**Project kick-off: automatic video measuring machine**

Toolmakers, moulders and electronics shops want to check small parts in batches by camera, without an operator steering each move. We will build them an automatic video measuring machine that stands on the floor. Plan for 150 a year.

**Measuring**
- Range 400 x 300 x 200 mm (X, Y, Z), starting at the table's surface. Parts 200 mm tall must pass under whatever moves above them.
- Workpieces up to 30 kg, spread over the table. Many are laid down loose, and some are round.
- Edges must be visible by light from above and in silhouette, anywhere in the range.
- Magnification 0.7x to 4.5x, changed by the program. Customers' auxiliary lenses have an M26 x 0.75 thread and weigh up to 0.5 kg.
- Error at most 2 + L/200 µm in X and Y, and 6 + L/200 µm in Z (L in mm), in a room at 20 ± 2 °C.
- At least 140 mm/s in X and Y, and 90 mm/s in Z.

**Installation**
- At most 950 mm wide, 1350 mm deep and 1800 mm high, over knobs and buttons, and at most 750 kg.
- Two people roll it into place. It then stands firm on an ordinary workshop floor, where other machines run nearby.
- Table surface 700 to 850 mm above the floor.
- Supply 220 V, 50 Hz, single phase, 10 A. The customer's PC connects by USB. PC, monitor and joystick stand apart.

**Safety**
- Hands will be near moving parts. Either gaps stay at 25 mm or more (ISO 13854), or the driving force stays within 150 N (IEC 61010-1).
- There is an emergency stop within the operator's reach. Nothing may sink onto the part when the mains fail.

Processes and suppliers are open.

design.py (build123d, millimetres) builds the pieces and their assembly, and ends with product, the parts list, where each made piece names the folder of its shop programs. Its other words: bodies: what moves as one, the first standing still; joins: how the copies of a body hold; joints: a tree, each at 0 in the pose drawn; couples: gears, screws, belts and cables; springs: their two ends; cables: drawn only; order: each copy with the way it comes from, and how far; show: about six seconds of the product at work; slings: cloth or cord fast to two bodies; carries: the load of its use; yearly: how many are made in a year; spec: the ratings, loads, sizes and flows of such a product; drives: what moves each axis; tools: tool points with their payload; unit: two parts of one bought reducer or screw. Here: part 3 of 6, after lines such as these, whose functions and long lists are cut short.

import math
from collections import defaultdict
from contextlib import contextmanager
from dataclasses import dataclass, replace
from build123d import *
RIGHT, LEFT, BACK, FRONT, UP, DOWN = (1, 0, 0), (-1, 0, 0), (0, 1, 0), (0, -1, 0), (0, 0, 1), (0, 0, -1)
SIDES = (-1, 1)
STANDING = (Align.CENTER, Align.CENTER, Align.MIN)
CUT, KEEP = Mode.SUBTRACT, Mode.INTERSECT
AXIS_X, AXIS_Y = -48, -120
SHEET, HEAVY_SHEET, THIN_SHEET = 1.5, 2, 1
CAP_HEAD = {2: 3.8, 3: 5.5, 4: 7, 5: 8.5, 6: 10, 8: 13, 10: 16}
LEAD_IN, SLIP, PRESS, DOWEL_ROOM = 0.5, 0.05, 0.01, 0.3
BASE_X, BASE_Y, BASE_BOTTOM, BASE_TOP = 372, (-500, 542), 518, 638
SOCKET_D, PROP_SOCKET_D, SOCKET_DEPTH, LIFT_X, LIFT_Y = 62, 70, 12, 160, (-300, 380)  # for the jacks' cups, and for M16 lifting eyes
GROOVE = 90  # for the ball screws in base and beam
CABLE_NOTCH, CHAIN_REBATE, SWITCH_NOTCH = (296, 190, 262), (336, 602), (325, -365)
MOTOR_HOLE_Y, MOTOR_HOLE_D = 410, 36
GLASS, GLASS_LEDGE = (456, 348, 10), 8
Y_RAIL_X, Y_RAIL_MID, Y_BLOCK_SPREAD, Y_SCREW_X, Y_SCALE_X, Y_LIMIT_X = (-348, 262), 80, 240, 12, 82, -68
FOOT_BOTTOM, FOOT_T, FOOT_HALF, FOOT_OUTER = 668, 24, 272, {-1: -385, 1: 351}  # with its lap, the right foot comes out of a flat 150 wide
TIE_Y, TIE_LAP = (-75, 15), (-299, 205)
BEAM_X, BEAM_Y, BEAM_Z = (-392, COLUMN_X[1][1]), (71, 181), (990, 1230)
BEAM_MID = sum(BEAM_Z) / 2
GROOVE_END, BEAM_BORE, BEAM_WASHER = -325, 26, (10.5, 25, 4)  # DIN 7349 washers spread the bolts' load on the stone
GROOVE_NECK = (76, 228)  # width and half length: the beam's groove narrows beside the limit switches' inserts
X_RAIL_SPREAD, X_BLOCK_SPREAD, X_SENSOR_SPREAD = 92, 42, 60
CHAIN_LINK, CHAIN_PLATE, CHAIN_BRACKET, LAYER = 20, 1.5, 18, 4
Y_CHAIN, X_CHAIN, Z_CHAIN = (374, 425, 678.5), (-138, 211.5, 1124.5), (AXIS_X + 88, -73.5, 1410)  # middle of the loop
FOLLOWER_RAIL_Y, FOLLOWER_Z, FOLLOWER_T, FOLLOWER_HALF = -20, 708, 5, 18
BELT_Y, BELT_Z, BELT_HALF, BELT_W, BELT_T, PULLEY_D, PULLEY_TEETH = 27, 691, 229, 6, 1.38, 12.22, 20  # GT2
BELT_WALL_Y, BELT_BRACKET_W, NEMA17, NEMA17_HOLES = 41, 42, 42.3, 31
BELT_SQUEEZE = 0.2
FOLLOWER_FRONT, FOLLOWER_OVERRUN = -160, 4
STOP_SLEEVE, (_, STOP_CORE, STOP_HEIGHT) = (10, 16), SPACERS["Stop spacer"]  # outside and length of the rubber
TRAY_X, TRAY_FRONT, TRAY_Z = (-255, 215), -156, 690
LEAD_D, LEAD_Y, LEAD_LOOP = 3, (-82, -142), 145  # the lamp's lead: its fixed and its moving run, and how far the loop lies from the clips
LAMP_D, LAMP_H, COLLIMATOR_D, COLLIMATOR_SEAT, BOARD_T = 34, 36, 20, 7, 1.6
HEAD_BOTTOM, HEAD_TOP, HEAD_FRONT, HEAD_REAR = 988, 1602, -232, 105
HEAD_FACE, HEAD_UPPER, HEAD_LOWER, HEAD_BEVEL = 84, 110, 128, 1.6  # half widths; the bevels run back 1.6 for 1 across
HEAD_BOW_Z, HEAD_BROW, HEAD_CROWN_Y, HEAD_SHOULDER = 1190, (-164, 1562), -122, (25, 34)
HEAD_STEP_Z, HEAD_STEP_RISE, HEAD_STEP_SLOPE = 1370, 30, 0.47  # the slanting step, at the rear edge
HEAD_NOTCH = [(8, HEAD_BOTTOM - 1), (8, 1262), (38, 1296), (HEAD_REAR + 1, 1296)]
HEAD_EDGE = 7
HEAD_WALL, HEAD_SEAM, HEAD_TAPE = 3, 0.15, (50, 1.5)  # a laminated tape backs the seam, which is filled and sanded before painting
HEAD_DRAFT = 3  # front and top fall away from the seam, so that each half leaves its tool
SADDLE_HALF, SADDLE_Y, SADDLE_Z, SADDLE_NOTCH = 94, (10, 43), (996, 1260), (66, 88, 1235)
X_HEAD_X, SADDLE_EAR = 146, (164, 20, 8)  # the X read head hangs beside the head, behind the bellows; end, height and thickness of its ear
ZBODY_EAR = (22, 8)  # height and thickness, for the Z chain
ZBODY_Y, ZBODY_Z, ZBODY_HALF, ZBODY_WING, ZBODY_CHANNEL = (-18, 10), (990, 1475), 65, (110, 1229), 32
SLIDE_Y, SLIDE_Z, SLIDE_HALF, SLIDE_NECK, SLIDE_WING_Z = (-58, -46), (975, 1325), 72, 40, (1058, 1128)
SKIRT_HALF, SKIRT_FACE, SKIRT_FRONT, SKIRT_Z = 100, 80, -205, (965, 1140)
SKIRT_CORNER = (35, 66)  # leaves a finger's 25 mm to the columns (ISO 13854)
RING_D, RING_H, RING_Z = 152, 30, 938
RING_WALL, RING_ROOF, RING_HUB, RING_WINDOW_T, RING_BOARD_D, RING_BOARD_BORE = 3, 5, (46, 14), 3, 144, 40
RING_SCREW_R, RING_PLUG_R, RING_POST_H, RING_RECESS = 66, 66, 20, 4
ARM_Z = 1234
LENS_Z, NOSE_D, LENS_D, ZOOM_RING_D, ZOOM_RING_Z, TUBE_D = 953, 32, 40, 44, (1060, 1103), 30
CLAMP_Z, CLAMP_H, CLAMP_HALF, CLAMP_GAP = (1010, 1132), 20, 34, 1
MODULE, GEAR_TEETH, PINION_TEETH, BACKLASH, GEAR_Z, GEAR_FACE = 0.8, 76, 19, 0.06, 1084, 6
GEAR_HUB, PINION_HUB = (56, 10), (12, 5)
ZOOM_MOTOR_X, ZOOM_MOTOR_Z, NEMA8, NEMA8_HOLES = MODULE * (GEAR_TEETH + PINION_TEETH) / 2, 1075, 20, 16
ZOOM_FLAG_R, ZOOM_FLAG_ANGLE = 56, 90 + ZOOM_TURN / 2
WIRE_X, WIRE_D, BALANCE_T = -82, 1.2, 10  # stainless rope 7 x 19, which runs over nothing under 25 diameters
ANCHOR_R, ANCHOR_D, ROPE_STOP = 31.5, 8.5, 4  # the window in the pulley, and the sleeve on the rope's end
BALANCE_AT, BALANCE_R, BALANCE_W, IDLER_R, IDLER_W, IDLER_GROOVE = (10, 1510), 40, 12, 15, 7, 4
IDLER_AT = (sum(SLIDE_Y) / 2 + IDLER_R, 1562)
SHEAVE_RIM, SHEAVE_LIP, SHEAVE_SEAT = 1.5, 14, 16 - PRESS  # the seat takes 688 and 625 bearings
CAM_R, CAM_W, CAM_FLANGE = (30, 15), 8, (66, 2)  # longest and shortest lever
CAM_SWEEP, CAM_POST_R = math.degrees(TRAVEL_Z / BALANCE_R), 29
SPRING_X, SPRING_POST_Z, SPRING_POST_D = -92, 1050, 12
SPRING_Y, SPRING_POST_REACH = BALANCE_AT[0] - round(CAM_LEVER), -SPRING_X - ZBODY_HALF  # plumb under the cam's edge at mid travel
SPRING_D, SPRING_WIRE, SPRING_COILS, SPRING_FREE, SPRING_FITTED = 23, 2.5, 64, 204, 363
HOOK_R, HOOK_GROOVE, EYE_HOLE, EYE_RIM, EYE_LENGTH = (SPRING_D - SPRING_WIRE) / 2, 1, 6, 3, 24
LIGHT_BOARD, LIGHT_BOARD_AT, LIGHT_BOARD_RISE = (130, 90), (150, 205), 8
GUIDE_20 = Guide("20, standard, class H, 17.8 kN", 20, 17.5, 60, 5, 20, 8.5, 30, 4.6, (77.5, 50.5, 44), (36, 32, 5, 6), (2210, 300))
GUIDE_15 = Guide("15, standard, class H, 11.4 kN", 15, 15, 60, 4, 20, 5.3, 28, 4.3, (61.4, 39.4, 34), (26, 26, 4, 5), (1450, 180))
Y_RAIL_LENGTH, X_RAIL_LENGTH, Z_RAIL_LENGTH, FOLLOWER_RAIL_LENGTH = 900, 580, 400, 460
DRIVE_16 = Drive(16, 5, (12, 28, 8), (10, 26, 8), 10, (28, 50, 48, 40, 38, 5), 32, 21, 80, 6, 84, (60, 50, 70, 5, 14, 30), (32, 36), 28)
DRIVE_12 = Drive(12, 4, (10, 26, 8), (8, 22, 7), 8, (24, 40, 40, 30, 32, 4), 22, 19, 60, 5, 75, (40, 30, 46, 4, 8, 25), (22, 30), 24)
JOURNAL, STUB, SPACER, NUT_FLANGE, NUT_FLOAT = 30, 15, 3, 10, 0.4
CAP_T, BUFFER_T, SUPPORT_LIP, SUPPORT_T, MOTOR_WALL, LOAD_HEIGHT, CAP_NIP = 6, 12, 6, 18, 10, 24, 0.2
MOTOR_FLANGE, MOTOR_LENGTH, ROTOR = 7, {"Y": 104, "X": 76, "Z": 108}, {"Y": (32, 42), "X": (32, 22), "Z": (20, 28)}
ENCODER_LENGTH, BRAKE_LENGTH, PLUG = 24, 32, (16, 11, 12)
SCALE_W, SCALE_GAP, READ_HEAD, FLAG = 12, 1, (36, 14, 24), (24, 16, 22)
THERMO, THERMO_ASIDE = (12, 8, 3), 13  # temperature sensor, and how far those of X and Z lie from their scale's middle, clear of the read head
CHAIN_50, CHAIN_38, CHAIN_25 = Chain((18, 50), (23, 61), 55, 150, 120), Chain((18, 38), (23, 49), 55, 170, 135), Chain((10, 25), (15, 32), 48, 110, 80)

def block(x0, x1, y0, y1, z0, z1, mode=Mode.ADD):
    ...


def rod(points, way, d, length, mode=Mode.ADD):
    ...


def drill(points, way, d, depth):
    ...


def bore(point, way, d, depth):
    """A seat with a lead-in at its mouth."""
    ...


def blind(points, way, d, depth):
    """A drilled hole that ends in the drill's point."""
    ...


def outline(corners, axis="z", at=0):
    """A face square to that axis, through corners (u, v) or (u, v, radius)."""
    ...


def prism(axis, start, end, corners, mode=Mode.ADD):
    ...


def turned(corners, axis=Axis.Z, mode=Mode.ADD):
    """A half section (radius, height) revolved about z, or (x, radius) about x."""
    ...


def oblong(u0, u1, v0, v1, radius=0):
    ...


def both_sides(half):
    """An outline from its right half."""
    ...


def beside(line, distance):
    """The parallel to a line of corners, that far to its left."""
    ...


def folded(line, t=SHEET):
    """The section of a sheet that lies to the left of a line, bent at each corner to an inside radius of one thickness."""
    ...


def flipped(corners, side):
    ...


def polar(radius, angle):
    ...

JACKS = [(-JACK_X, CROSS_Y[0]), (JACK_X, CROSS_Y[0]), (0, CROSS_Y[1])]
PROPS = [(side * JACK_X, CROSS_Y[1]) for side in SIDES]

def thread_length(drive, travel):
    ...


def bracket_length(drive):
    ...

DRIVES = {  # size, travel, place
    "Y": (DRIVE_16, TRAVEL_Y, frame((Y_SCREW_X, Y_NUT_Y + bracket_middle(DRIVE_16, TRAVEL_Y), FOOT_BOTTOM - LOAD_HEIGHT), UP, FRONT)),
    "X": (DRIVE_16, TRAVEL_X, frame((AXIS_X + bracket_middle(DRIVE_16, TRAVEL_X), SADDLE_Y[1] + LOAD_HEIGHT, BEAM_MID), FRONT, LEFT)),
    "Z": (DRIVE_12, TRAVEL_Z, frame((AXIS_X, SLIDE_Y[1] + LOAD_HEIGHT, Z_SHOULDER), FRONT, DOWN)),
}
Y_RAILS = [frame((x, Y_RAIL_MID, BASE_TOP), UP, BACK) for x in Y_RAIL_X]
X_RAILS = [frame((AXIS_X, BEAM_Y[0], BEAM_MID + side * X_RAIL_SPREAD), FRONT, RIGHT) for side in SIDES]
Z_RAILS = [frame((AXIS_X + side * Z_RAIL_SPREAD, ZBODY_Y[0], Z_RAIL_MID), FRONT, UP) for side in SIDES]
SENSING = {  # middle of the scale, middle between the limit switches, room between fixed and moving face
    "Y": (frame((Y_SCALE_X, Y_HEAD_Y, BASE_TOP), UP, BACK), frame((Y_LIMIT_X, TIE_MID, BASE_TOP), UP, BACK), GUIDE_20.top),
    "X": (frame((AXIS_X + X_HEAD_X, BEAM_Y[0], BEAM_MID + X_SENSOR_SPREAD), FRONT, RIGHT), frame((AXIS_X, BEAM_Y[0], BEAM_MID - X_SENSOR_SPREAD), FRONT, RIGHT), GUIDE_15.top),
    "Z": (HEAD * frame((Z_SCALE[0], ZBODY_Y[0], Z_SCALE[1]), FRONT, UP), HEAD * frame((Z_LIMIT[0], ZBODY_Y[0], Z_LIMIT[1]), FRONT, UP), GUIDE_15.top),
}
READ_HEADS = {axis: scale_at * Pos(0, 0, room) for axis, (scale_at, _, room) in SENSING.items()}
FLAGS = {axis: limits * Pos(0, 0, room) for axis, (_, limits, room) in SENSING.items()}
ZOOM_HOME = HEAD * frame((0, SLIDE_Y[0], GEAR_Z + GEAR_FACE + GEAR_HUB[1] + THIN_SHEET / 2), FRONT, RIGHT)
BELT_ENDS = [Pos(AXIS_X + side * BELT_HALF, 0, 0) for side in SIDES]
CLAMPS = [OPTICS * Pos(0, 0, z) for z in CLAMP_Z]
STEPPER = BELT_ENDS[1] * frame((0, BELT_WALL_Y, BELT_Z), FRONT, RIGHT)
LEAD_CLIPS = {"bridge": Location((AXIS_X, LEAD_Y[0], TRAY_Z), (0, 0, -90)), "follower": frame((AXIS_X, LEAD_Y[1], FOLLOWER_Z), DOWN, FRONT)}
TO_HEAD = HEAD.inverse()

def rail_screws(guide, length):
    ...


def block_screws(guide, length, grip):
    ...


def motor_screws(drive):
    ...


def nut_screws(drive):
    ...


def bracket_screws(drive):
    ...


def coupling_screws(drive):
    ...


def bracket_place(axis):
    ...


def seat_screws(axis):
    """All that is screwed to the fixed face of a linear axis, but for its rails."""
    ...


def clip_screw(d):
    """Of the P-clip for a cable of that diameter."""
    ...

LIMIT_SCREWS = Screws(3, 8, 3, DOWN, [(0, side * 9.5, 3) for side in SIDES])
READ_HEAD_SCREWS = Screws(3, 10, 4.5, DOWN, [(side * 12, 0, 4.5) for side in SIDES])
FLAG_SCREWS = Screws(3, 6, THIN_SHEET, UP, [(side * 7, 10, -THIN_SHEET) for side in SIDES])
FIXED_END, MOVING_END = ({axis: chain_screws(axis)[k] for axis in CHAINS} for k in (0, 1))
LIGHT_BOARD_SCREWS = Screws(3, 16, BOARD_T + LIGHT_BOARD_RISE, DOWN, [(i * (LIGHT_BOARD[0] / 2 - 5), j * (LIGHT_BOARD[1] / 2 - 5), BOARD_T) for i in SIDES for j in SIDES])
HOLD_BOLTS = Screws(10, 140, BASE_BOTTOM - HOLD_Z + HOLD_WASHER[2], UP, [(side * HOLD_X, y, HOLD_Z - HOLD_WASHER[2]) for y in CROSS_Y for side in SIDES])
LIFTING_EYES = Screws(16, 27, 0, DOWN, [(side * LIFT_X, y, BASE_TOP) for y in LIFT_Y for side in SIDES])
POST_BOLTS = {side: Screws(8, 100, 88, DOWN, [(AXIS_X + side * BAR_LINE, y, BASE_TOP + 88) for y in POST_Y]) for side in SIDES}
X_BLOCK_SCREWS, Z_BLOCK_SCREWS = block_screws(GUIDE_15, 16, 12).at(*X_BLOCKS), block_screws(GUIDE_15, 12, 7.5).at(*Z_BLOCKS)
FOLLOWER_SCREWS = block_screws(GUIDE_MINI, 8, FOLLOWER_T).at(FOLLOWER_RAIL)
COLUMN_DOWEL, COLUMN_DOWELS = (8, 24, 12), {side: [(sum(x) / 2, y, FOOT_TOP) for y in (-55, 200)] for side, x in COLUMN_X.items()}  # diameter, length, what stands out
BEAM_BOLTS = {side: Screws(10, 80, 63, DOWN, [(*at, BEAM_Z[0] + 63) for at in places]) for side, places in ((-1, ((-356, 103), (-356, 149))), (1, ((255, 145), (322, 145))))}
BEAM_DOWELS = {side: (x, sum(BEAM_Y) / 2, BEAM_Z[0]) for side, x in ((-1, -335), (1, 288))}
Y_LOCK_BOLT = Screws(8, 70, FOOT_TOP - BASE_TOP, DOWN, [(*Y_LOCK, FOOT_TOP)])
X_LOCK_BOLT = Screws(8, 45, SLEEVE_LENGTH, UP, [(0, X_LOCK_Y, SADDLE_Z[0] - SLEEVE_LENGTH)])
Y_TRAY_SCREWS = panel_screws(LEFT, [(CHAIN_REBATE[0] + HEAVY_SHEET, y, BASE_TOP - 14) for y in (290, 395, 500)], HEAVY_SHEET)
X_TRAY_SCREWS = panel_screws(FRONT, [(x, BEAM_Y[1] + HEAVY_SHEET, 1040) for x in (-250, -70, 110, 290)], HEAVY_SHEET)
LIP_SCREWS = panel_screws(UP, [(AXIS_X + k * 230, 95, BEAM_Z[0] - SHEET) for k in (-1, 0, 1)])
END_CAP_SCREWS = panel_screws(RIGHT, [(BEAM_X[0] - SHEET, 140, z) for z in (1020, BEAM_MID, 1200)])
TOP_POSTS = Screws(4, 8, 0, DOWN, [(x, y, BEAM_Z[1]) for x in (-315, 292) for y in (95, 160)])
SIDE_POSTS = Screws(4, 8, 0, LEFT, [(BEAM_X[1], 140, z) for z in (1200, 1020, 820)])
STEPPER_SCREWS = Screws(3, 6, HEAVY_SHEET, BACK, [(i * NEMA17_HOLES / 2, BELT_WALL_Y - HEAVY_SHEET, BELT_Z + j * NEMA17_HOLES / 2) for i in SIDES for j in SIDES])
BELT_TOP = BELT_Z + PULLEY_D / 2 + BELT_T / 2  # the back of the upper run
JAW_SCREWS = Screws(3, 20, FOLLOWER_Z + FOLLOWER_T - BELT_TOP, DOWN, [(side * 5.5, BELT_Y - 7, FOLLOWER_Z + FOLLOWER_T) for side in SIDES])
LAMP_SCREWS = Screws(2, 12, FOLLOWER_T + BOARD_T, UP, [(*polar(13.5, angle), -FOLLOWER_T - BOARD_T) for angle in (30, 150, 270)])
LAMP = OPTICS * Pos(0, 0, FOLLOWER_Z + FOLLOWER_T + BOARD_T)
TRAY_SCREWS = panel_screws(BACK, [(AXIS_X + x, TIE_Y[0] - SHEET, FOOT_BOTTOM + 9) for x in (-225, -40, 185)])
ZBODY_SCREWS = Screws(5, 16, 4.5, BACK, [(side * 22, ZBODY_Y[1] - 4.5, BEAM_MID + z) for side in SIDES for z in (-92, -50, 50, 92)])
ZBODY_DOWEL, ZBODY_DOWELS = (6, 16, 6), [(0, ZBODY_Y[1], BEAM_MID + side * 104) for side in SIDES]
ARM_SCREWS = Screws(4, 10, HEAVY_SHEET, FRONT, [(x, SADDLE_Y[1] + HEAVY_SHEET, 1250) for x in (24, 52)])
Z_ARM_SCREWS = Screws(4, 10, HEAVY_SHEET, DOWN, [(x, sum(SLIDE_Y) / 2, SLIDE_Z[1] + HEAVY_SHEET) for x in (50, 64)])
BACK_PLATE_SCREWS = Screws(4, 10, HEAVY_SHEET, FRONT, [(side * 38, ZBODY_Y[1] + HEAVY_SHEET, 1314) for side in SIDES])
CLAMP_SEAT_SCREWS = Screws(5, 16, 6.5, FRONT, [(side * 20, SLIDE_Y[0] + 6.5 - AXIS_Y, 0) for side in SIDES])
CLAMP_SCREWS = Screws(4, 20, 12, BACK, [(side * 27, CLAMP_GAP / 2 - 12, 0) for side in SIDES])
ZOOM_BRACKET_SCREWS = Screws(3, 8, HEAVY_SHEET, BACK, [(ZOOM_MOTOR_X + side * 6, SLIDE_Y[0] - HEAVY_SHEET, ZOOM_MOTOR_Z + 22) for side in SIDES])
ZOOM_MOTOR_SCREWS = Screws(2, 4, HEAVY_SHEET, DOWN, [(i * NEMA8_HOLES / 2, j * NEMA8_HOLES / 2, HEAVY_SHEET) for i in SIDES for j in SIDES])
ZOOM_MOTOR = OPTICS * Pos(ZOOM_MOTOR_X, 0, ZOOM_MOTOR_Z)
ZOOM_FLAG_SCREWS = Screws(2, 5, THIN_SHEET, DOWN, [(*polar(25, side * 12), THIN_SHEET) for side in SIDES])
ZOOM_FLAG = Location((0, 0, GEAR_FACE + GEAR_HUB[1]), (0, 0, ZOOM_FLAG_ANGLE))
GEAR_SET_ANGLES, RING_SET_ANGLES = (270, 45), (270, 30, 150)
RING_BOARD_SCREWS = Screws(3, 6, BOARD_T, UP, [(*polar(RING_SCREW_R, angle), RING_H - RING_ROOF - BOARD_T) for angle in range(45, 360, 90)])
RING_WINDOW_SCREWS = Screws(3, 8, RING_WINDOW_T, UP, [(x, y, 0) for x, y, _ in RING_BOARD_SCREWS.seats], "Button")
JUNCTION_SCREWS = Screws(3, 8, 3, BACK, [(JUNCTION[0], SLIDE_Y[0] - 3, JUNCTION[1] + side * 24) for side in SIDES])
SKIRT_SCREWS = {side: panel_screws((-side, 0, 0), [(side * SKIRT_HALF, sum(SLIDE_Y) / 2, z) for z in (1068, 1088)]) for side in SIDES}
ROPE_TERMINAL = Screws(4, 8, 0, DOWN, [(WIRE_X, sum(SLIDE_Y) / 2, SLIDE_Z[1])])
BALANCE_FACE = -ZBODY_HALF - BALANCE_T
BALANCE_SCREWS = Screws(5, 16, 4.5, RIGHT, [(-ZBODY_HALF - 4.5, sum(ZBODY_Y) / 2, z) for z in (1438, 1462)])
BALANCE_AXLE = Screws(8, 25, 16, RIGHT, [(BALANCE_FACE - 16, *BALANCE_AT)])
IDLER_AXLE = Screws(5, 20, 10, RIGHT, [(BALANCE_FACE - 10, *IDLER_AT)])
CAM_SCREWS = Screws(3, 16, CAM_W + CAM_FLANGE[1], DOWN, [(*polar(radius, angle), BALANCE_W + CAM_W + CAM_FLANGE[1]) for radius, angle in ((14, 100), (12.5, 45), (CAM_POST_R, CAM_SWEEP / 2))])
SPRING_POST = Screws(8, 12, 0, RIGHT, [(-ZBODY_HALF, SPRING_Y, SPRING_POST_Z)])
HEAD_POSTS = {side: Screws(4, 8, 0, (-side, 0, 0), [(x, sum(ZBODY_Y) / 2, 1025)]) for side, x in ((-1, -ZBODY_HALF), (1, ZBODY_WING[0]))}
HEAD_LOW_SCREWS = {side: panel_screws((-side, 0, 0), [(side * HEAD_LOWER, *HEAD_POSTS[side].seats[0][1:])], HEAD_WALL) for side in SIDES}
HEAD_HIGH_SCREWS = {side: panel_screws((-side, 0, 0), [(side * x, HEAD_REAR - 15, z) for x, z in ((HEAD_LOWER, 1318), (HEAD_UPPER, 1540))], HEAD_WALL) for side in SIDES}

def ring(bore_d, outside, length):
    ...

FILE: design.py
def make_follower_plate():
    with BuildPart() as part:
        prism("z", FOLLOWER_Z, FOLLOWER_Z + FOLLOWER_T, both_sides([(FOLLOWER_HALF, FOLLOWER_FRONT, 12), (FOLLOWER_HALF, BELT_Y - 23), (10, BELT_Y - 15, 6), (10, BELT_Y + 5)]))
        block(-10, 10, BELT_Y - 11, BELT_Y + 5, BELT_TOP, FOLLOWER_Z)
        block(-FOLLOWER_HALF, FOLLOWER_HALF, -62, -50, FOLLOWER_Z - 4, FOLLOWER_Z)  # meets the stops
        drill([(0, AXIS_Y, FOLLOWER_Z)], UP, 16.5, FOLLOWER_T)
        for screws in (FOLLOWER_SCREWS.at(TO_HEAD), JAW_SCREWS, LAMP_SCREWS.at(TO_HEAD * LAMP)):
            screws.clear()
        clip_screw(LEAD_D).at(TO_HEAD * LEAD_CLIPS["follower"]).tap(FOLLOWER_T)
    return part.part


def make_belt_jaw():
    """The screws draw its heel solid against the plate, which leaves the belt squeezed by a seventh."""
    face = BELT_TOP - BELT_T + BELT_SQUEEZE
    with BuildPart() as part:
        block(-10, 10, BELT_Y - 11, BELT_Y + 5, face - 5, BELT_TOP)
        block(-10, 10, BELT_Y - BELT_W / 2 - 0.5, BELT_Y + 5, face, BELT_TOP, CUT)
        JAW_SCREWS.tap(BELT_TOP - face + 5)
    return part.part


def make_lead_tray():
    """The lamp's lead rolls on it in a loop as the light travels."""
    with BuildPart() as part:
        prism("x", *[AXIS_X + x for x in TRAY_X], folded([(TIE_Y[0], FOOT_BOTTOM + 1), (TIE_Y[0], TRAY_Z), (TRAY_FRONT, TRAY_Z)]))
        TRAY_SCREWS.clear()
        clip_screw(LEAD_D).at(LEAD_CLIPS["bridge"]).clinch()
    return part.part


def make_lamp_tube():
    with BuildPart() as part:
        Cylinder(LAMP_D / 2, LAMP_H, align=STANDING)
        chamfer(part.edges().group_by(Axis.Z)[-1], LEAD_IN)
        Hole(COLLIMATOR_D / 2 - 1)
        bore((0, 0, LAMP_H), DOWN, COLLIMATOR_D + 0.1, COLLIMATOR_SEAT)
        LAMP_SCREWS.tap()
    return part.part


def make_lamp_board():
    with BuildPart() as part:
        Cylinder(LAMP_D / 2, BOARD_T, align=STANDING)
        drill([(x, y, 0) for x, y, _ in LAMP_SCREWS.seats], UP, 2.2, BOARD_T)
    return part.part


# ---------------------------------------------------------------- carriage

def make_saddle():
    (left, right, floor), (reach, high, thick), ear_z = SADDLE_NOTCH, SADDLE_EAR, BEAM_MID + X_SENSOR_SPREAD
    (low, top), half = SADDLE_Z, SADDLE_HALF
    ear = [(half, ear_z - high / 2, 9), (reach, ear_z - high / 2, 3), (reach, ear_z + high / 2, 3), (half, ear_z + high / 2, 9)]
    with BuildPart() as part:
        prism("y", *SADDLE_Y, [(-half, low), (half, low), *ear, (half, top), (right, top), (right, floor, 5), (left, floor, 5), (left, top), (-half, top)])
        block(half, reach, SADDLE_Y[0], SADDLE_Y[1] - thick, low, top, CUT)
        for side in SIDES:
            prism("y", SADDLE_Y[0], SADDLE_Y[1] - 9, flipped(oblong(34, half - 8, BEAM_MID - 68, BEAM_MID + 68, 9), side), CUT)
        for screws in (X_BLOCK_SCREWS, bracket_screws(DRIVE_16).at(bracket_place("X")), READ_HEAD_SCREWS.at(READ_HEADS["X"])):
            screws.at(TO_HEAD).clear(sunk=SADDLE_Y[1] - SADDLE_Y[0] - screws.grip)
        for screws in (ZBODY_SCREWS, ARM_SCREWS, FLAG_SCREWS.at(TO_HEAD * FLAGS["X"]), X_LOCK_BOLT):
            screws.tap()
        blind(ZBODY_DOWELS, BACK, ZBODY_DOWEL[0], ZBODY_DOWEL[1] - ZBODY_DOWEL[2] + DOWEL_ROOM)
    return part.part


def make_x_chain_arm():
    """Carries the cables over the beam, from the chain to the saddle's notch"""
    shelf, rear = X_CHAIN[2] + CHAIN_38.inner, BEAM_Y[1] + 2
    with BuildPart() as part:
        prism("x", 14, 62, folded([(SADDLE_Y[1], SADDLE_Z[1] - 2), (SADDLE_Y[1], ARM_Z - HEAVY_SHEET), (rear, ARM_Z - HEAVY_SHEET), (rear, shelf - HEAVY_SHEET), (X_CHAIN[1] + CHAIN_38.outside[1] / 2, shelf - HEAVY_SHEET)], HEAVY_SHEET))
        block(62, SADDLE_HALF, BEAM_Y[0] + 5, rear - 8, ARM_Z - HEAVY_SHEET, ARM_Z)
        for y in (BEAM_Y[0] + 20, rear - 25):  # for the cables' ties
            for x in (58, SADDLE_HALF - 7):
                block(x, x + 3, y - 3, y + 3, ARM_Z - HEAVY_SHEET, ARM_Z, CUT)
        ARM_SCREWS.clear()
        MOVING_END["X"].at(TO_HEAD).clinch(HEAVY_SHEET)
    return part.part


def make_z_body():
    floor = SLIDE_Y[1] + LOAD_HEIGHT + DRIVE_12.height
    (wing, shoulder), (high, thick) = ZBODY_WING, ZBODY_EAR
    reach, low = Z_CHAIN[0] - AXIS_X + CHAIN_25.outside[1] / 2, Z_CHAIN[2] - CHAIN_25.fixed
    ear = [(ZBODY_HALF, low, 9), (reach, low, 3), (reach, low + high, 3), (ZBODY_HALF, low + high, 9)]
    with BuildPart() as part:
        prism("y", *ZBODY_Y, [(-ZBODY_HALF, ZBODY_Z[0]), (wing, ZBODY_Z[0]), (wing, shoulder), (ZBODY_HALF, shoulder, 9), *ear, (ZBODY_HALF, ZBODY_Z[1]), (-ZBODY_HALF, ZBODY_Z[1])])
        block(ZBODY_HALF, reach, ZBODY_Y[0] + thick, ZBODY_Y[1], low - 10, low + high + 10, CUT)
        FIXED_END["Z"].at(TO_HEAD).tap(thick)
        block(-ZBODY_CHANNEL, ZBODY_CHANNEL, ZBODY_Y[0], floor, *ZBODY_Z, CUT)
        prism("y", ZBODY_Y[0] + 12, ZBODY_Y[1], oblong(ZBODY_HALF + 2, wing - 6, 1045, shoulder - 22, 9), CUT)
        ZBODY_SCREWS.clear(sunk=5.5)
        blind(ZBODY_DOWELS, FRONT, ZBODY_DOWEL[0], ZBODY_DOWEL[2] + DOWEL_ROOM)
        housing, support, limits = (screws.at(TO_HEAD) for screws in seat_screws("Z"))
        for screws in (housing, support):
            screws.tap(ZBODY_Y[1] - floor)
        for screws in (limits, rail_screws(GUIDE_15, Z_RAIL_LENGTH).at(*Z_RAILS).at(TO_HEAD), BACK_PLATE_SCREWS, BALANCE_SCREWS, SPRING_POST, *HEAD_POSTS.values()):
            screws.tap()
    return part.part


def make_balance_bracket():
    with BuildPart() as part:
        prism("x", BALANCE_FACE, -ZBODY_HALF, [(ZBODY_Y[0], 1428), (ZBODY_Y[1], 1428), (BALANCE_AT[0] + 14, BALANCE_AT[1], 10), (IDLER_AT[0] + 6, IDLER_AT[1] + 16, 10), (IDLER_AT[0] - 16, IDLER_AT[1] + 4, 10), (ZBODY_Y[0], 1490, 12)])
        BALANCE_SCREWS.clear(sunk=5.5)
        BALANCE_AXLE.tap(BALANCE_T)
        IDLER_AXLE.tap(BALANCE_T)
    return part.part


def sheave(radius, width, groove_at):
    """A wheel with a groove for the wire, and a seat for bearings against a lip"""
    with BuildPart() as part:
        Cylinder(radius + SHEAVE_RIM, width, align=STANDING)
        turned(oblong(radius - WIRE_D / 2, radius + 2, groove_at - 1, groove_at + 1), mode=CUT)
        Hole(SHEAVE_LIP / 2)
        bore((0, 0, width), DOWN, SHEAVE_SEAT, width - 2)
    return part.part


def make_balance_pulley():
    """The slide's rope lies between 45 and 335 degrees round it, and passes through the rim to its stop in a window."""
    with BuildPart() as part:
        add(sheave(BALANCE_R, BALANCE_W, BALANCE_W / 2))
        drill([(-ANCHOR_R, 0, 0)], UP, ANCHOR_D, BALANCE_W)
        drill([(-BALANCE_R, 0, BALANCE_W / 2)], RIGHT, WIRE_D + 0.4, BALANCE_R - ANCHOR_R)
        CAM_SCREWS.tap(BALANCE_W)
    return part.part


def make_wire_idler():
    return sheave(IDLER_R, IDLER_W, IDLER_GROOVE)


def cam_lever(share):
    """The spring's lever at that share of the way down: it shortens as the spring's pull grows, and keeps the lift even."""
    return 1 / math.sqrt(CAM_R[0] ** -2 + share * (CAM_R[1] ** -2 - CAM_R[0] ** -2))


def make_balance_cam():
    """The spring's rope is looped round a post at its nose"""
    points = [polar(cam_lever(share) - WIRE_D / 2, CAM_SWEEP * (0.5 - share)) for share in (0.06 + 0.08 * k for k in range(13))]
    with BuildPart() as part:
        with BuildSketch(Plane.XY.offset(BALANCE_W)):
            with BuildLine():
                for k in range(0, 12, 2):
                    ThreePointArc(*points[k:k + 3])
                Line(points[-1], points[0])
            make_face()
        extrude(amount=CAM_W)
        rod([(0, 0, BALANCE_W + CAM_W)], UP, *CAM_FLANGE)
        drill([(0, 0, BALANCE_W)], UP, 14.5, CAM_W + CAM_FLANGE[1])
        CAM_SCREWS.clear()
    return part.part


def make_spring_post():
    reach, r = SPRING_POST_REACH, SPRING_POST_D / 2
    with BuildPart() as part:
        Cylinder(r, reach + 6, align=STANDING)
        rod([(0, 0, 0)], DOWN, SPRING_POST.d, SPRING_POST.length)
        ends = part.edges().filter_by(GeomType.CIRCLE).sort_by(Axis.Z)
        chamfer([ends[0], ends[-1]], LEAD_IN)
        turned(oblong(r - HOOK_GROOVE, r + 1, reach - 1.5, reach + 1.5), mode=CUT)
        drill([(0, -r, 15)], BACK, 3.2, 2 * r)  # for a tommy bar
    return part.part


def make_balance_spring():
    """The coils are drawn as a tube, with an open hook at each end"""
    coils = 2 * HOOK_R - SPRING_WIRE / 2
    with BuildPart() as part:
        with Locations((0, 0, coils)):
            add(ring(SPRING_D - 2 * SPRING_WIRE, SPRING_D, SPRING_FITTED / 2 - coils))
        with BuildSketch(Plane.XY.offset(HOOK_R)):
            with Locations((HOOK_R, 0)):
                Circle(SPRING_WIRE / 2)
        revolve(axis=Axis((0, 0, HOOK_R), BACK), revolution_arc=255)
        block(-HOOK_R, 0, -SPRING_WIRE, SPRING_WIRE, coils, coils + 2 * SPRING_WIRE)
        split(bisect_by=Plane.XY)
        mirror(about=Plane.XY.offset(SPRING_FITTED / 2))
    return part.part


def head_body(inset=0):
    """The right half of the head's outer shape, or of the room inside it, drawn on past its open edges."""
    lean, far, past = math.tan(math.radians(HEAD_DRAFT)), 300, 20
    crown = (2 * HEAD_CROWN_Y - HEAD_BROW[0], 2 * HEAD_TOP - HEAD_BROW[1])
    with BuildSketch(Plane.YZ) as profile:  # what lies ahead of the bowed front
        with BuildLine():
            Polyline(HEAD_BROW, crown, (-2 * far, crown[1]), (-2 * far, HEAD_BOTTOM - far), (HEAD_FRONT, HEAD_BOTTOM - far), (HEAD_FRONT, HEAD_BOW_Z))
            TangentArc((HEAD_FRONT, HEAD_BOW_Z), HEAD_BROW, tangent=(0, 1))
        make_face()
    ahead = Face(profile.sketch.face().outer_wire().offset_2d(inset, Kind.INTERSECTION)) if inset else profile.sketch.face()
    upper, lower, (across, down) = HEAD_UPPER - inset, HEAD_LOWER - inset, HEAD_SHOULDER
    step = HEAD_STEP_Z - HEAD_STEP_SLOPE * (HEAD_REAR + far) - 0.3 * inset
    flank = outline([(-past, 0), (lower, 0), (lower, step), (upper, step + HEAD_STEP_RISE), (upper, 2000), (-past, 2000)], "y", -far)
    knee = HEAD_TOP - lean * (HEAD_UPPER - across)
    roof = beside([(HEAD_UPPER + across, knee - 2 * down), (HEAD_UPPER - across, knee), (-far, HEAD_TOP + lean * far)], inset)
    with BuildPart() as part:
        add(Solid.extrude(flank, Vector(0, 1, HEAD_STEP_SLOPE) * (HEAD_REAR + far + past)))
        prism("y", -far, 2 * far, [(-far, HEAD_BOTTOM - past), (roof[0][0], HEAD_BOTTOM - past), *roof], KEEP)
        add(Solid.extrude(Pos(-40, -40 * lean, 0) * ahead, Vector(1, lean, 0) * far), mode=CUT)
        add(Solid.extrude(Pos(HEAD_FACE - 40, HEAD_FACE * lean - 40 * HEAD_BEVEL + inset * (math.hypot(1, HEAD_BEVEL) - 1), 0) * ahead, Vector(1, HEAD_BEVEL, 0) * 100), mode=CUT)
        boxes = [(edge, edge.bounding_box()) for edge in part.edges()]
        fillet([edge for edge, box in boxes if box.max.X > 0 and box.min.Y < HEAD_REAR and box.max.Z > HEAD_BOTTOM], HEAD_EDGE - inset)
    return part.part


def head_shell(side):
    with BuildPart() as part:
        add(head_body())
        add(head_body(HEAD_WALL), mode=CUT)
        prism("x", HEAD_SEAM / 2, HEAD_LOWER + 1, [(HEAD_FRONT - 1, HEAD_BOTTOM), (HEAD_NOTCH[0][0], HEAD_BOTTOM), *[(*corner, 8) for corner in HEAD_NOTCH[1:3]],
                                       (HEAD_REAR, HEAD_NOTCH[-1][1]), (HEAD_REAR, HEAD_TOP + 1), (HEAD_FRONT - 1, HEAD_TOP + 1)], KEEP)
        HEAD_LOW_SCREWS[1].clear()
        HEAD_HIGH_SCREWS[1].clear()
        if side < 0:
            mirror(about=Plane.YZ, mode=Mode.REPLACE)
    return part.part


def make_right_head_shell():
    return head_shell(1)


def make_left_head_shell():
    return head_shell(-1)


def make_head_tape():
    """Laid wet over the inside of the shells' seam, from the lower edge to the head's back"""
    width, thick = HEAD_TAPE
    with BuildPart() as part:
        add(head_body(HEAD_WALL))
        add(head_body(HEAD_WALL + thick), mode=CUT)
        block(0, width / 2, HEAD_FRONT, HEAD_REAR - 5, HEAD_BOTTOM + 3, HEAD_TOP, KEEP)
        mirror(about=Plane.YZ)
    return part.part


def make_head_back():
    """Closes the head behind and over the beam, and carries its shells"""
    floor, upper, lower, t = HEAD_NOTCH[-1][1], HEAD_UPPER - HEAD_WALL, HEAD_LOWER - HEAD_WALL, HEAVY_SHEET
    top, bend = HEAD_TOP - HEAD_WALL - 6, 2 * t + 1
    with BuildPart() as part:
        prism("x", bend - lower, lower - bend, folded([(ZBODY_Y[1] + bend, floor), (HEAD_REAR, floor), (HEAD_REAR, floor + 20)], t))
        prism("x", -50, 50, folded([(ZBODY_Y[1], floor + 28), (ZBODY_Y[1], floor), (ZBODY_Y[1] + 10, floor)], t))
        prism("y", HEAD_REAR - t, HEAD_REAR, both_sides([(lower - bend, floor + 10), (lower - bend, HEAD_STEP_Z - 4), (upper - bend, HEAD_STEP_Z + HEAD_STEP_RISE), (upper - bend, top - 26), (upper - 26, top)]))
        for side in SIDES:
            for x, low, high in ((lower, floor + 10, floor + 50), (upper, 1420, 1555)):
                prism("z", low, high, flipped(folded([(x, HEAD_REAR - 26), (x, HEAD_REAR), (x - 10, HEAD_REAR)], t), side))
            HEAD_HIGH_SCREWS[side].clinch(t)
        BACK_PLATE_SCREWS.clear()
        drill([(x, HEAD_REAR, z) for x, _, z in BACK_PLATE_SCREWS.seats], FRONT, 10, t)  # the driver's way in
        with BuildSketch(Plane.XZ.offset(-HEAD_REAR)):  # lets out the motor's and the camera's warmth
            with Locations((0, 1520)):
                with GridLocations(0, 12, 1, 7):
                    SlotOverall(110, 5)
        extrude(amount=t, mode=CUT)
    return part.part


# ---------------------------------------------------------------- Z slide and optics

def make_slide_plate():
    wing, (low, high) = SKIRT_HALF - SHEET, SLIDE_WING_Z
    right = [(SLIDE_NECK, SLIDE_Z[0]), (SLIDE_NECK, low, 9), (wing, low), (wing, high), (SLIDE_HALF, high, 9)]
    ear = [(WIRE_X - 8, SLIDE_Z[1]), (WIRE_X - 8, SLIDE_Z[1] - 22), (-SLIDE_HALF, SLIDE_Z[1] - 22, 9)]
    with BuildPart() as part:
        prism("y", *SLIDE_Y, [*right, (SLIDE_HALF, SLIDE_Z[1]), *ear, *flipped(right, -1)[::-1]])
        for low, high in ((1030, 1075), (1155, 1230)):
            prism("y", *SLIDE_Y, oblong(-20, 20, low, high, 9), CUT)
        for screws in (Z_BLOCK_SCREWS, bracket_screws(DRIVE_12).at(bracket_place("Z")), READ_HEAD_SCREWS.at(READ_HEADS["Z"]), CLAMP_SEAT_SCREWS.at(*CLAMPS)):
            screws.at(TO_HEAD).clear(sunk=SLIDE_Y[1] - SLIDE_Y[0] - screws.grip)
        for screws in (FLAG_SCREWS.at(TO_HEAD * FLAGS["Z"]), LIMIT_SCREWS.at(TO_HEAD * ZOOM_HOME), ZOOM_BRACKET_SCREWS, JUNCTION_SCREWS, ROPE_TERMINAL, Z_ARM_SCREWS, *SKIRT_SCREWS.values()):
            screws.tap()
    return part.part


def make_z_chain_arm():
    """Holds the chain's moving end ahead of the slide's top"""
    front, right = Z_CHAIN[1] - CHAIN_25.inner, Z_CHAIN[0] - AXIS_X + CHAIN_25.outside[1] / 2
    with BuildPart() as part:
        prism("x", Z_ARM_SCREWS.seats[0][0] - 6, right, folded([(front, Z_CHAIN[2] - CHAIN_25.moving + CHAIN_BRACKET), (front, SLIDE_Z[1]), (SLIDE_Y[1], SLIDE_Z[1])], HEAVY_SHEET))
        Z_ARM_SCREWS.clear()
        MOVING_END["Z"].at(TO_HEAD).clinch(HEAVY_SHEET)
    return part.part


def make_lens_seat():
    with BuildPart() as part:
        block(-CLAMP_HALF, CLAMP_HALF, CLAMP_GAP / 2, SLIDE_Y[0] - AXIS_Y, -CLAMP_H / 2, CLAMP_H / 2)
        Hole(LENS_D / 2)
        CLAMP_SEAT_SCREWS.tap()
        CLAMP_SCREWS.tap()
    return part.part


def make_lens_cap():
    with BuildPart() as part:
        prism("z", -CLAMP_H / 2, CLAMP_H / 2, both_sides([(CLAMP_HALF, -CLAMP_GAP / 2), (CLAMP_HALF, -LENS_D / 2 - 8, 3)]))
        Hole(LENS_D / 2)
        CLAMP_SCREWS.clear(sunk=LENS_D)
    return part.part


def gear_face(teeth):
    """An involute spur gear of 20 degrees, with a tooth on +x."""
    pitch = MODULE * teeth / 2
    base, tip, root = pitch * math.cos(math.radians(20)), pitch + MODULE, pitch - 1.25 * MODULE

    def half_angle(radius):
        slant = math.acos(min(base / radius, 1))
        return math.degrees((math.pi * MODULE / 2 - BACKLASH) / (2 * pitch) + math.tan(math.radians(20)) - math.radians(20) - math.tan(slant) + slant)

    flank = [(radius, half_angle(radius)) for radius in (root, pitch, tip)]
    edges = []
    for k in range(teeth):
        at = 360 * k / teeth
        rise, fall = [polar(r, at - a) for r, a in flank], [polar(r, at + a) for r, a in flank[::-1]]
        edges += [Edge.make_three_point_arc(*rise), Edge.make_line(rise[-1], fall[0]), Edge.make_three_point_arc(*fall), Edge.make_line(fall[-1], polar(root, at + 360 / teeth - flank[0][1]))]
    return Face(Wire(edges))


def make_zoom_gear():
    hub, height = GEAR_HUB
    with BuildPart() as part:
        extrude(gear_face(GEAR_TEETH), GEAR_FACE, dir=UP)
        rod([(0, 0, GEAR_FACE)], UP, hub, height)
        bore((0, 0, GEAR_FACE + height), DOWN, ZOOM_RING_D + SLIP, GEAR_FACE + height)
        for angle in GEAR_SET_ANGLES:
            drill([(*polar(hub / 2, angle), GEAR_FACE + height / 2)], (*polar(-1, angle), 0), 3, 8)
        ZOOM_FLAG_SCREWS.at(ZOOM_FLAG).tap()
    return part.part


def make_zoom_pinion():
    hub, height = PINION_HUB
    with BuildPart() as part:
        extrude(gear_face(PINION_TEETH), GEAR_FACE, dir=UP)
        rod([(0, 0, 0)], DOWN, hub, height)
        Hole(2)
        drill([(hub / 2, 0, -height / 2)], LEFT, 2, hub / 2)
    return part.part

def make_zoom_bracket():
    with BuildPart() as part:
        prism("x", ZOOM_MOTOR_X - 13, ZOOM_MOTOR_X + 13, folded([(AXIS_Y - 13, ZOOM_MOTOR_Z), (SLIDE_Y[0], ZOOM_MOTOR_Z), (SLIDE_Y[0], ZOOM_MOTOR_Z + 30)], HEAVY_SHEET))
        drill([(ZOOM_MOTOR_X, AXIS_Y, ZOOM_MOTOR_Z)], UP, 15.2, HEAVY_SHEET)
        ZOOM_MOTOR_SCREWS.at(TO_HEAD * ZOOM_MOTOR).clear()
        ZOOM_BRACKET_SCREWS.clear()
    return part.part


def make_zoom_flag():
    with BuildPart() as part:
        prism("z", 0, THIN_SHEET, [(20, -9), (30, -9, 2), (36, -3, 2), (ZOOM_FLAG_R, -3), (ZOOM_FLAG_R, 3), (36, 3, 2), (30, 9, 2), (20, 9)])
        Hole(ZOOM_RING_D / 2 + 0.3)
        ZOOM_FLAG_SCREWS.clear()
    return part.part


def make_ring_housing():
    hub, rise = RING_HUB
    with BuildPart() as part:
        Cylinder(RING_D / 2, RING_H, align=STANDING)
        chamfer(part.edges().group_by(Axis.Z)[-1], 1)
        rod([(0, 0, RING_H)], UP, hub, rise)
        drill([(0, 0, 0)], UP, RING_D - 2 * RING_WALL, RING_H - RING_ROOF)
        drill([(0, 0, 0)], UP, RING_D - RING_WALL, RING_RECESS)
        bore((0, 0, RING_H + rise), DOWN, NOSE_D + SLIP, rise + RING_ROOF)
        RING_BOARD_SCREWS.tap(RING_ROOF)
        prism("z", RING_H - RING_ROOF, RING_H, oblong(-12, 12, -RING_PLUG_R - 4, -RING_PLUG_R + 4, 3.5), CUT)
        for angle in RING_SET_ANGLES:
            drill([(*polar(hub / 2, angle), RING_H + rise / 2)], (*polar(-1, angle), 0), 4, 9)
    return part.part


def make_ring_window():
    """A Fresnel lens, f 70, that aims every ring of LEDs at the focus; its grooves face inward and aren't drawn"""
    with BuildPart() as part:
        add(ring(NOSE_D + 4, RING_D - RING_WALL - 0.6, RING_WINDOW_T))
        RING_WINDOW_SCREWS.clear()
    return part.part


def make_ring_board():
    with BuildPart() as part:
        add(ring(RING_BOARD_BORE, RING_BOARD_D, BOARD_T))
        drill([(x, y, 0) for x, y, _ in RING_BOARD_SCREWS.seats], UP, 3.2, BOARD_T)
    return part.part


def make_light_board():
    with BuildPart() as part:
        prism("z", 0, BOARD_T, oblong(-LIGHT_BOARD[0] / 2, LIGHT_BOARD[0] / 2, -LIGHT_BOARD[1] / 2, LIGHT_BOARD[1] / 2))
        drill(LIGHT_BOARD_SCREWS.seats, DOWN, 3.2, BOARD_T)
    return part.part


def make_slide_skirt():
    """Moves with the slide and hides it when it stands below the head; its rear corners clear the columns."""
    half = [(SKIRT_FACE, SKIRT_FRONT), (SKIRT_HALF, SKIRT_FRONT + HEAD_BEVEL * (SKIRT_HALF - SKIRT_FACE)), (SKIRT_HALF, SLIDE_Y[1])]
    with BuildPart() as part:
        prism("z", *SKIRT_Z, folded(flipped(half, -1)[::-1] + half))
        prism("x", -SKIRT_HALF, SKIRT_HALF, [(SLIDE_Y[1] - SKIRT_CORNER[0], SKIRT_Z[0]), (SLIDE_Y[1], SKIRT_Z[0]), (SLIDE_Y[1], SKIRT_Z[0] + SKIRT_CORNER[1])], CUT)
        for side in SIDES:
            SKIRT_SCREWS[side].clear()
    return part.part


# ---------------------------------------------------------------- bought: granite and glass

BASE_INSERTS = [rail_screws(GUIDE_20, Y_RAIL_LENGTH).at(*Y_RAILS), *seat_screws("Y"), Y_TRAY_SCREWS, *POST_BOLTS.values(), HOLD_BOLTS, LIFTING_EYES, Y_LOCK_BOLT]
BEAM_INSERTS = [rail_screws(GUIDE_15, X_RAIL_LENGTH).at(*X_RAILS), *seat_screws("X"), X_TRAY_SCREWS, LIP_SCREWS, END_CAP_SCREWS, TOP_POSTS, replace(SIDE_POSTS, seats=SIDE_POSTS.seats[:2])]


def make_granite_base():
    with BuildPart() as part:
        block(-BASE_X, BASE_X, *BASE_Y, BASE_BOTTOM, BASE_TOP)
        chamfer(part.edges(), 2)
        block(Y_SCREW_X - GROOVE / 2, Y_SCREW_X + GROOVE / 2, *BASE_Y, FOOT_BOTTOM - LOAD_HEIGHT - DRIVE_16.height, BASE_TOP, CUT)
        block(CABLE_NOTCH[0], BASE_X, *CABLE_NOTCH[1:], BASE_BOTTOM, BASE_TOP, CUT)
        block(CHAIN_REBATE[0], BASE_X, CABLE_NOTCH[1], BASE_Y[1], CHAIN_REBATE[1], BASE_TOP, CUT)
        block(SWITCH_NOTCH[0], BASE_X, BASE_Y[0], SWITCH_NOTCH[1], BASE_BOTTOM, BASE_TOP, CUT)
        for at in JACKS + PROPS:
            bore((*at, BASE_BOTTOM), UP, SOCKET_D if at in JACKS else PROP_SOCKET_D, SOCKET_DEPTH)
        drill([(Y_SCREW_X, MOTOR_HOLE_Y, BASE_BOTTOM)], UP, MOTOR_HOLE_D, BASE_TOP - BASE_BOTTOM)
        for screws in BASE_INSERTS:
            screws.tap(screws.depth)
    return part.part


def make_granite_beam():
    """The bushes for its two pins are potted in once it has been set square to Y"""
    floor, (neck, half) = SADDLE_Y[1] + LOAD_HEIGHT + DRIVE_16.height, GROOVE_NECK
    with BuildPart() as part:
        block(*BEAM_X, *BEAM_Y, *BEAM_Z)
        chamfer(part.edges(), 1)
        for x0, x1, width in ((GROOVE_END, AXIS_X - half, GROOVE), (AXIS_X - half, AXIS_X + half, neck), (AXIS_X + half, BEAM_X[1], GROOVE)):
            block(x0, x1, BEAM_Y[0], floor, BEAM_MID - width / 2, BEAM_MID + width / 2, CUT)
        for bolts in BEAM_BOLTS.values():
            bolts.clear()
            drill(bolts.along(BEAM_WASHER[2]), UP, BEAM_BORE, BEAM_Z[1] - BEAM_Z[0])
        drill(BEAM_DOWELS.values(), UP, COLUMN_DOWEL[0], COLUMN_DOWEL[2] + 2)
        for screws in BEAM_INSERTS:
            screws.tap(screws.depth)
    return part.part


def make_stage_glass():
    with BuildPart() as part:
        with BuildSketch():
            RectangleRounded(*GLASS[:2], 10)
        extrude(amount=-GLASS[2])
    return part.part


# ---------------------------------------------------------------- bought: guides and drives

def rail_section(guide, play=0):
    wide, waist, high = guide.width / 2 + play, guide.width / 2 - 2 + play, guide.height
    return both_sides([(wide, 0), (wide, 0.45 * high), (waist, 0.58 * high), (waist, 0.68 * high), (wide, 0.8 * high), (wide, high + play)])


def make_rail(guide, length):
    with BuildPart() as part:
        prism("x", -length / 2, length / 2, rail_section(guide))
        screws = rail_screws(guide, length)
        screws.clear()
        drill(screws.seats, UP, CAP_HEAD[guide.screw] + 0.5, guide.sink)
    return part.part


def make_guide_block(guide):
    length, steel, width = guide.block
    with BuildPart() as part:
        block(-steel / 2, steel / 2, -width / 2, width / 2, guide.gap, guide.top)
        block(-length / 2, length / 2, 0.5 - width / 2, width / 2 - 0.5, guide.gap, guide.top - 1)  # end caps with wipers
        prism("x", -length / 2, length / 2, rail_section(guide, 0.05), CUT)
        block_screws(guide, 0, 0).tap(guide.holes[3])
    return part.part


def make_ball_screw(axis):
    drive, travel, _ = DRIVES[axis]
    end, (far, _, width) = thread_length(drive, travel), drive.floating
    steps = [(-JOURNAL - STUB, -JOURNAL, drive.stub), (-JOURNAL, 0, drive.fixed[0]), (0, end, drive.d),
             (end, end + width, far), (end + width, end + width + 1.1, far - 0.4), (end + width + 1.1, end + width + 3, far)]
    with BuildPart() as part:
        for start, stop, d in steps:
            rod([(start, 0, 0)], RIGHT, d, stop - start)
        ends = part.edges().filter_by(GeomType.CIRCLE).sort_by(Axis.X)
        chamfer([ends[0], ends[-1]], LEAD_IN)
    return part.part


def make_ball_nut(drive):
    body, length, flange, flats = drive.nut[:4]
    start = -NUT_FLANGE - bracket_length(drive) / 2
    with BuildPart() as part:
        rod([(start, 0, 0)], RIGHT, flange, NUT_FLANGE)
        block(start, 0, -flange, flange, -flats / 2, flats / 2, KEEP)
        rod([(start, 0, 0)], RIGHT, body - 0.04, length)
        drill([(start, 0, 0)], RIGHT, drive.d + 0.1, length)
        nut_screws(drive).clear()
    return part.part


def race(size):
    """Where the inner ring of a bearing ends."""
    return round(size[0] + 0.32 * (size[1] - size[0]), 1)


def make_inner_ring(size):
    return ring(size[0], race(size), size[2])


def make_outer_ring(size):
    return ring(race(size) + 0.4, size[1], size[2])


def make_circlip(shaft):
    with BuildPart() as part:
        add(ring(shaft - 0.4, shaft + 3.2, 1 if shaft > 8 else 0.8))
        block(-1.2, 1.2, -shaft, 0, 0, 1, CUT)
    return part.part


def make_coupling(drive):
    """Two clamp hubs and the disc pack between them."""
    (d, length), screws = drive.coupling, coupling_screws(drive)
    with BuildPart() as part:
        rod([(-length / 2, 0, 0)], RIGHT, d, length)
        turned(oblong(-1.5, 1.5, d / 2 - 2, d), Axis.X, CUT)
        for side, shaft in ((-1, drive.motor[4]), (1, drive.stub)):
            drill([(0, 0, 0)], (side, 0, 0), shaft, length)
            block(side * 3, side * length, 0, d, -0.5, 0.5, CUT)
        screws.clear(sunk=d)
        screws.tap(screws.depth)
    return part.part


def servo_lengths(axis):
    """Where stator, brake and encoder end behind the flange."""
    length = MOTOR_LENGTH[axis]
    return length - ENCODER_LENGTH - (BRAKE_LENGTH if axis == "Z" else 0), length - ENCODER_LENGTH, length


def servo_plugs(axis):
    """Where the power, the encoder and the brake cable leave the motor."""
    stator, brake, length = servo_lengths(axis)
    side = DRIVES[axis][0].motor[0] / 2 + PLUG[1] / 2
    return (4 - stator, side, 6.5), (4 - length, side, -6.5), (4 - brake, side, 0)


def servo_shell(axis, start, end, plug=None):
    """A length of the motor's case, fluted at the corners for the screws' heads."""
    drive = DRIVES[axis][0]
    half = drive.motor[0] / 2
    prism("x", -end, -start, oblong(-half, half, -half, half, 5))
    drill(motor_screws(drive).at(Pos(drive.length, 0, 0)).seats, LEFT, CAP_HEAD[drive.motor[3]] + 3, end)
    if plug:
        block(plug[0], plug[0] + PLUG[0], half, half + PLUG[1], plug[2] - PLUG[2] / 2, plug[2] + PLUG[2] / 2)


def make_servo_stator(axis):
    drive, end, (core, core_length) = DRIVES[axis][0], servo_lengths(axis)[0], ROTOR[axis]
    with BuildPart() as part:
        servo_shell(axis, 0, end, servo_plugs(axis)[0])
        rod([(0, 0, 0)], RIGHT, drive.motor[1] - 0.02, 3)
        drill([(3, 0, 0)], LEFT, drive.motor[4] + 0.04, end + 3)
        drill([((core_length - end) / 2 + 0.05, 0, 0)], LEFT, core + 1, core_length + 0.1)
        motor_screws(drive).at(Pos(drive.length, 0, 0)).clear()
    return part.part


def make_servo_rotor(axis):
    drive, (stator, brake, _), (core, core_length) = DRIVES[axis][0], servo_lengths(axis), ROTOR[axis]
    with BuildPart() as part:
        rod([(drive.motor[5], 0, 0)], LEFT, drive.motor[4], drive.motor[5] + brake + 10)
        rod([((core_length - stator) / 2, 0, 0)], LEFT, core, core_length)
        rod([(-brake - 9, 0, 0)], LEFT, core, 1)  # code disc
        if brake > stator:
            rod([(-stator - 5, 0, 0)], LEFT, core + 6, 3)  # brake disc
    return part.part


def make_servo_encoder(axis):
    _, start, end = servo_lengths(axis)
    with BuildPart() as part:
        servo_shell(axis, start, end, servo_plugs(axis)[1])
        drill([(-start, 0, 0)], LEFT, ROTOR[axis][0] + 4, ENCODER_LENGTH - 8)
    return part.part


def make_servo_brake():
    start, end, _ = servo_lengths("Z")
    with BuildPart() as part:
        servo_shell("Z", start, end, servo_plugs("Z")[2])
        drill([(-start, 0, 0)], LEFT, DRIVE_12.motor[4] + 2, BRAKE_LENGTH)
        drill([(-start - 4.8, 0, 0)], LEFT, ROTOR["Z"][0] + 8, 3.4)
    return part.part


def make_scale(axis):
    half = DRIVES[axis][1] / 2 + 10
    with BuildPart() as part:
        block(-half, half, -SCALE_W / 2, SCALE_W / 2, 0, SENSING[axis][2] - READ_HEAD[2] - SCALE_GAP)
    return part.part


def make_temperature_sensor():
    with BuildPart() as part:
        Box(*THERMO, align=STANDING)
    return part.part


def make_read_head():
    length, width, height = READ_HEAD
    with BuildPart() as part:
        prism("z", -height, 0, oblong(-length / 2, length / 2, -width / 2, width / 2, 2))
        READ_HEAD_SCREWS.tap(READ_HEAD_SCREWS.depth)
    return part.part


def make_slot_switch():
    with BuildPart() as part:
        prism("x", -4, 4, both_sides([(12.5, 0), (12.5, 3), (6.5, 3), (6.5, 14), (2.5, 14), (2.5, 5)]))
        LIMIT_SCREWS.clear()
    return part.part


STEPPERS = {  # flange, length, pilot, its height, shaft, its length, screws, their depth
    17: (NEMA17, 58, 22, 2, 5, 24, STEPPER_SCREWS.at(STEPPER.inverse() * BELT_ENDS[1]), 4.5),
    8: (NEMA8, 38, 15, 1.5, 4, 15, ZOOM_MOTOR_SCREWS, 2.5),
}


def make_stepper_case(size):
    flange, length, pilot, rise, shaft, _, screws, depth = STEPPERS[size]
    with BuildPart() as part:
        block(-flange / 2, flange / 2, -flange / 2, flange / 2, -length, 0)
        chamfer(part.edges().filter_by(Axis.Z), size / 6)
        rod([(0, 0, 0)], UP, pilot, rise)
        drill([(0, 0, rise)], DOWN, shaft + 0.04, length)
        drill([(0, 0, -7.95)], DOWN, 0.6 * flange + 0.4, 22.1)
        screws.tap(depth)
    return part.part


def make_stepper_rotor(size):
    flange, length, _, _, shaft, reach, _, _ = STEPPERS[size]
    with BuildPart() as part:
        rod([(0, 0, reach)], DOWN, shaft, reach + length - 3)
        rod([(0, 0, -8)], DOWN, 0.6 * flange, 22)
    return part.part


def belt_wheel():
    """The flanged face of a pulley for the 6 mm belt, its middle at z = 0."""
    rod([(0, 0, -4.5)], UP, 16, 9)
    turned(oblong(PULLEY_D / 2, 9, -3.5, 3.5), mode=CUT)


def make_belt_pulley():
    with BuildPart() as part:
        belt_wheel()
        rod([(0, 0, -4.5)], DOWN, 16, 7)
        Hole(2.5)
        drill([(8, 0, -8)], LEFT, 3, 8)
    return part.part


def make_belt_idler():
    with BuildPart() as part:
        belt_wheel()
        Hole(4.05)
        drill([(0, 0, -2.55)], UP, 9.6, 5.1)
    return part.part


def make_belt_idler_race():
    with BuildPart() as part:
        Cylinder(4, 10)
        Cylinder(4.75, 5)
        Hole(2.55)
    return part.part


def make_timing_belt():
    """The teeth are drawn as a plain land along the runs"""
    back = BELT_TOP - BELT_Z
    with BuildPart() as part:
        with BuildSketch():
            SlotCenterToCenter(2 * BELT_HALF, 2 * back)
            SlotCenterToCenter(2 * BELT_HALF, PULLEY_D, mode=CUT)
            with GridLocations(0, 2 * back - BELT_T, 1, 2):
                Rectangle(2 * BELT_HALF - PULLEY_D, BELT_T)
        extrude(amount=BELT_W / 2, both=True)
    return part.part


def make_rubber_stop():
    """The follower meets it from the side; the spacer inside it bears the push, and the screw's head keeps it on."""
    return ring(STOP_CORE, *STOP_SLEEVE)


def bellows(length, depth, width, pleats):
    """Pleats along x between two end frames."""
    end, cloth = 2, 0.8
    pitch = (length - 2 * end) / pleats
    folds = [(end + k * pitch / 2, (depth - cloth) * (k % 2)) for k in range(2 * pleats + 1)]
    with BuildPart() as part:
        prism("y", -width / 2, width / 2, folds + [(x, z + cloth) for x, z in folds[::-1]])
        for x in (0, length - end):
            block(x, x + end, -width / 2, width / 2, 0, depth)
    return part.part
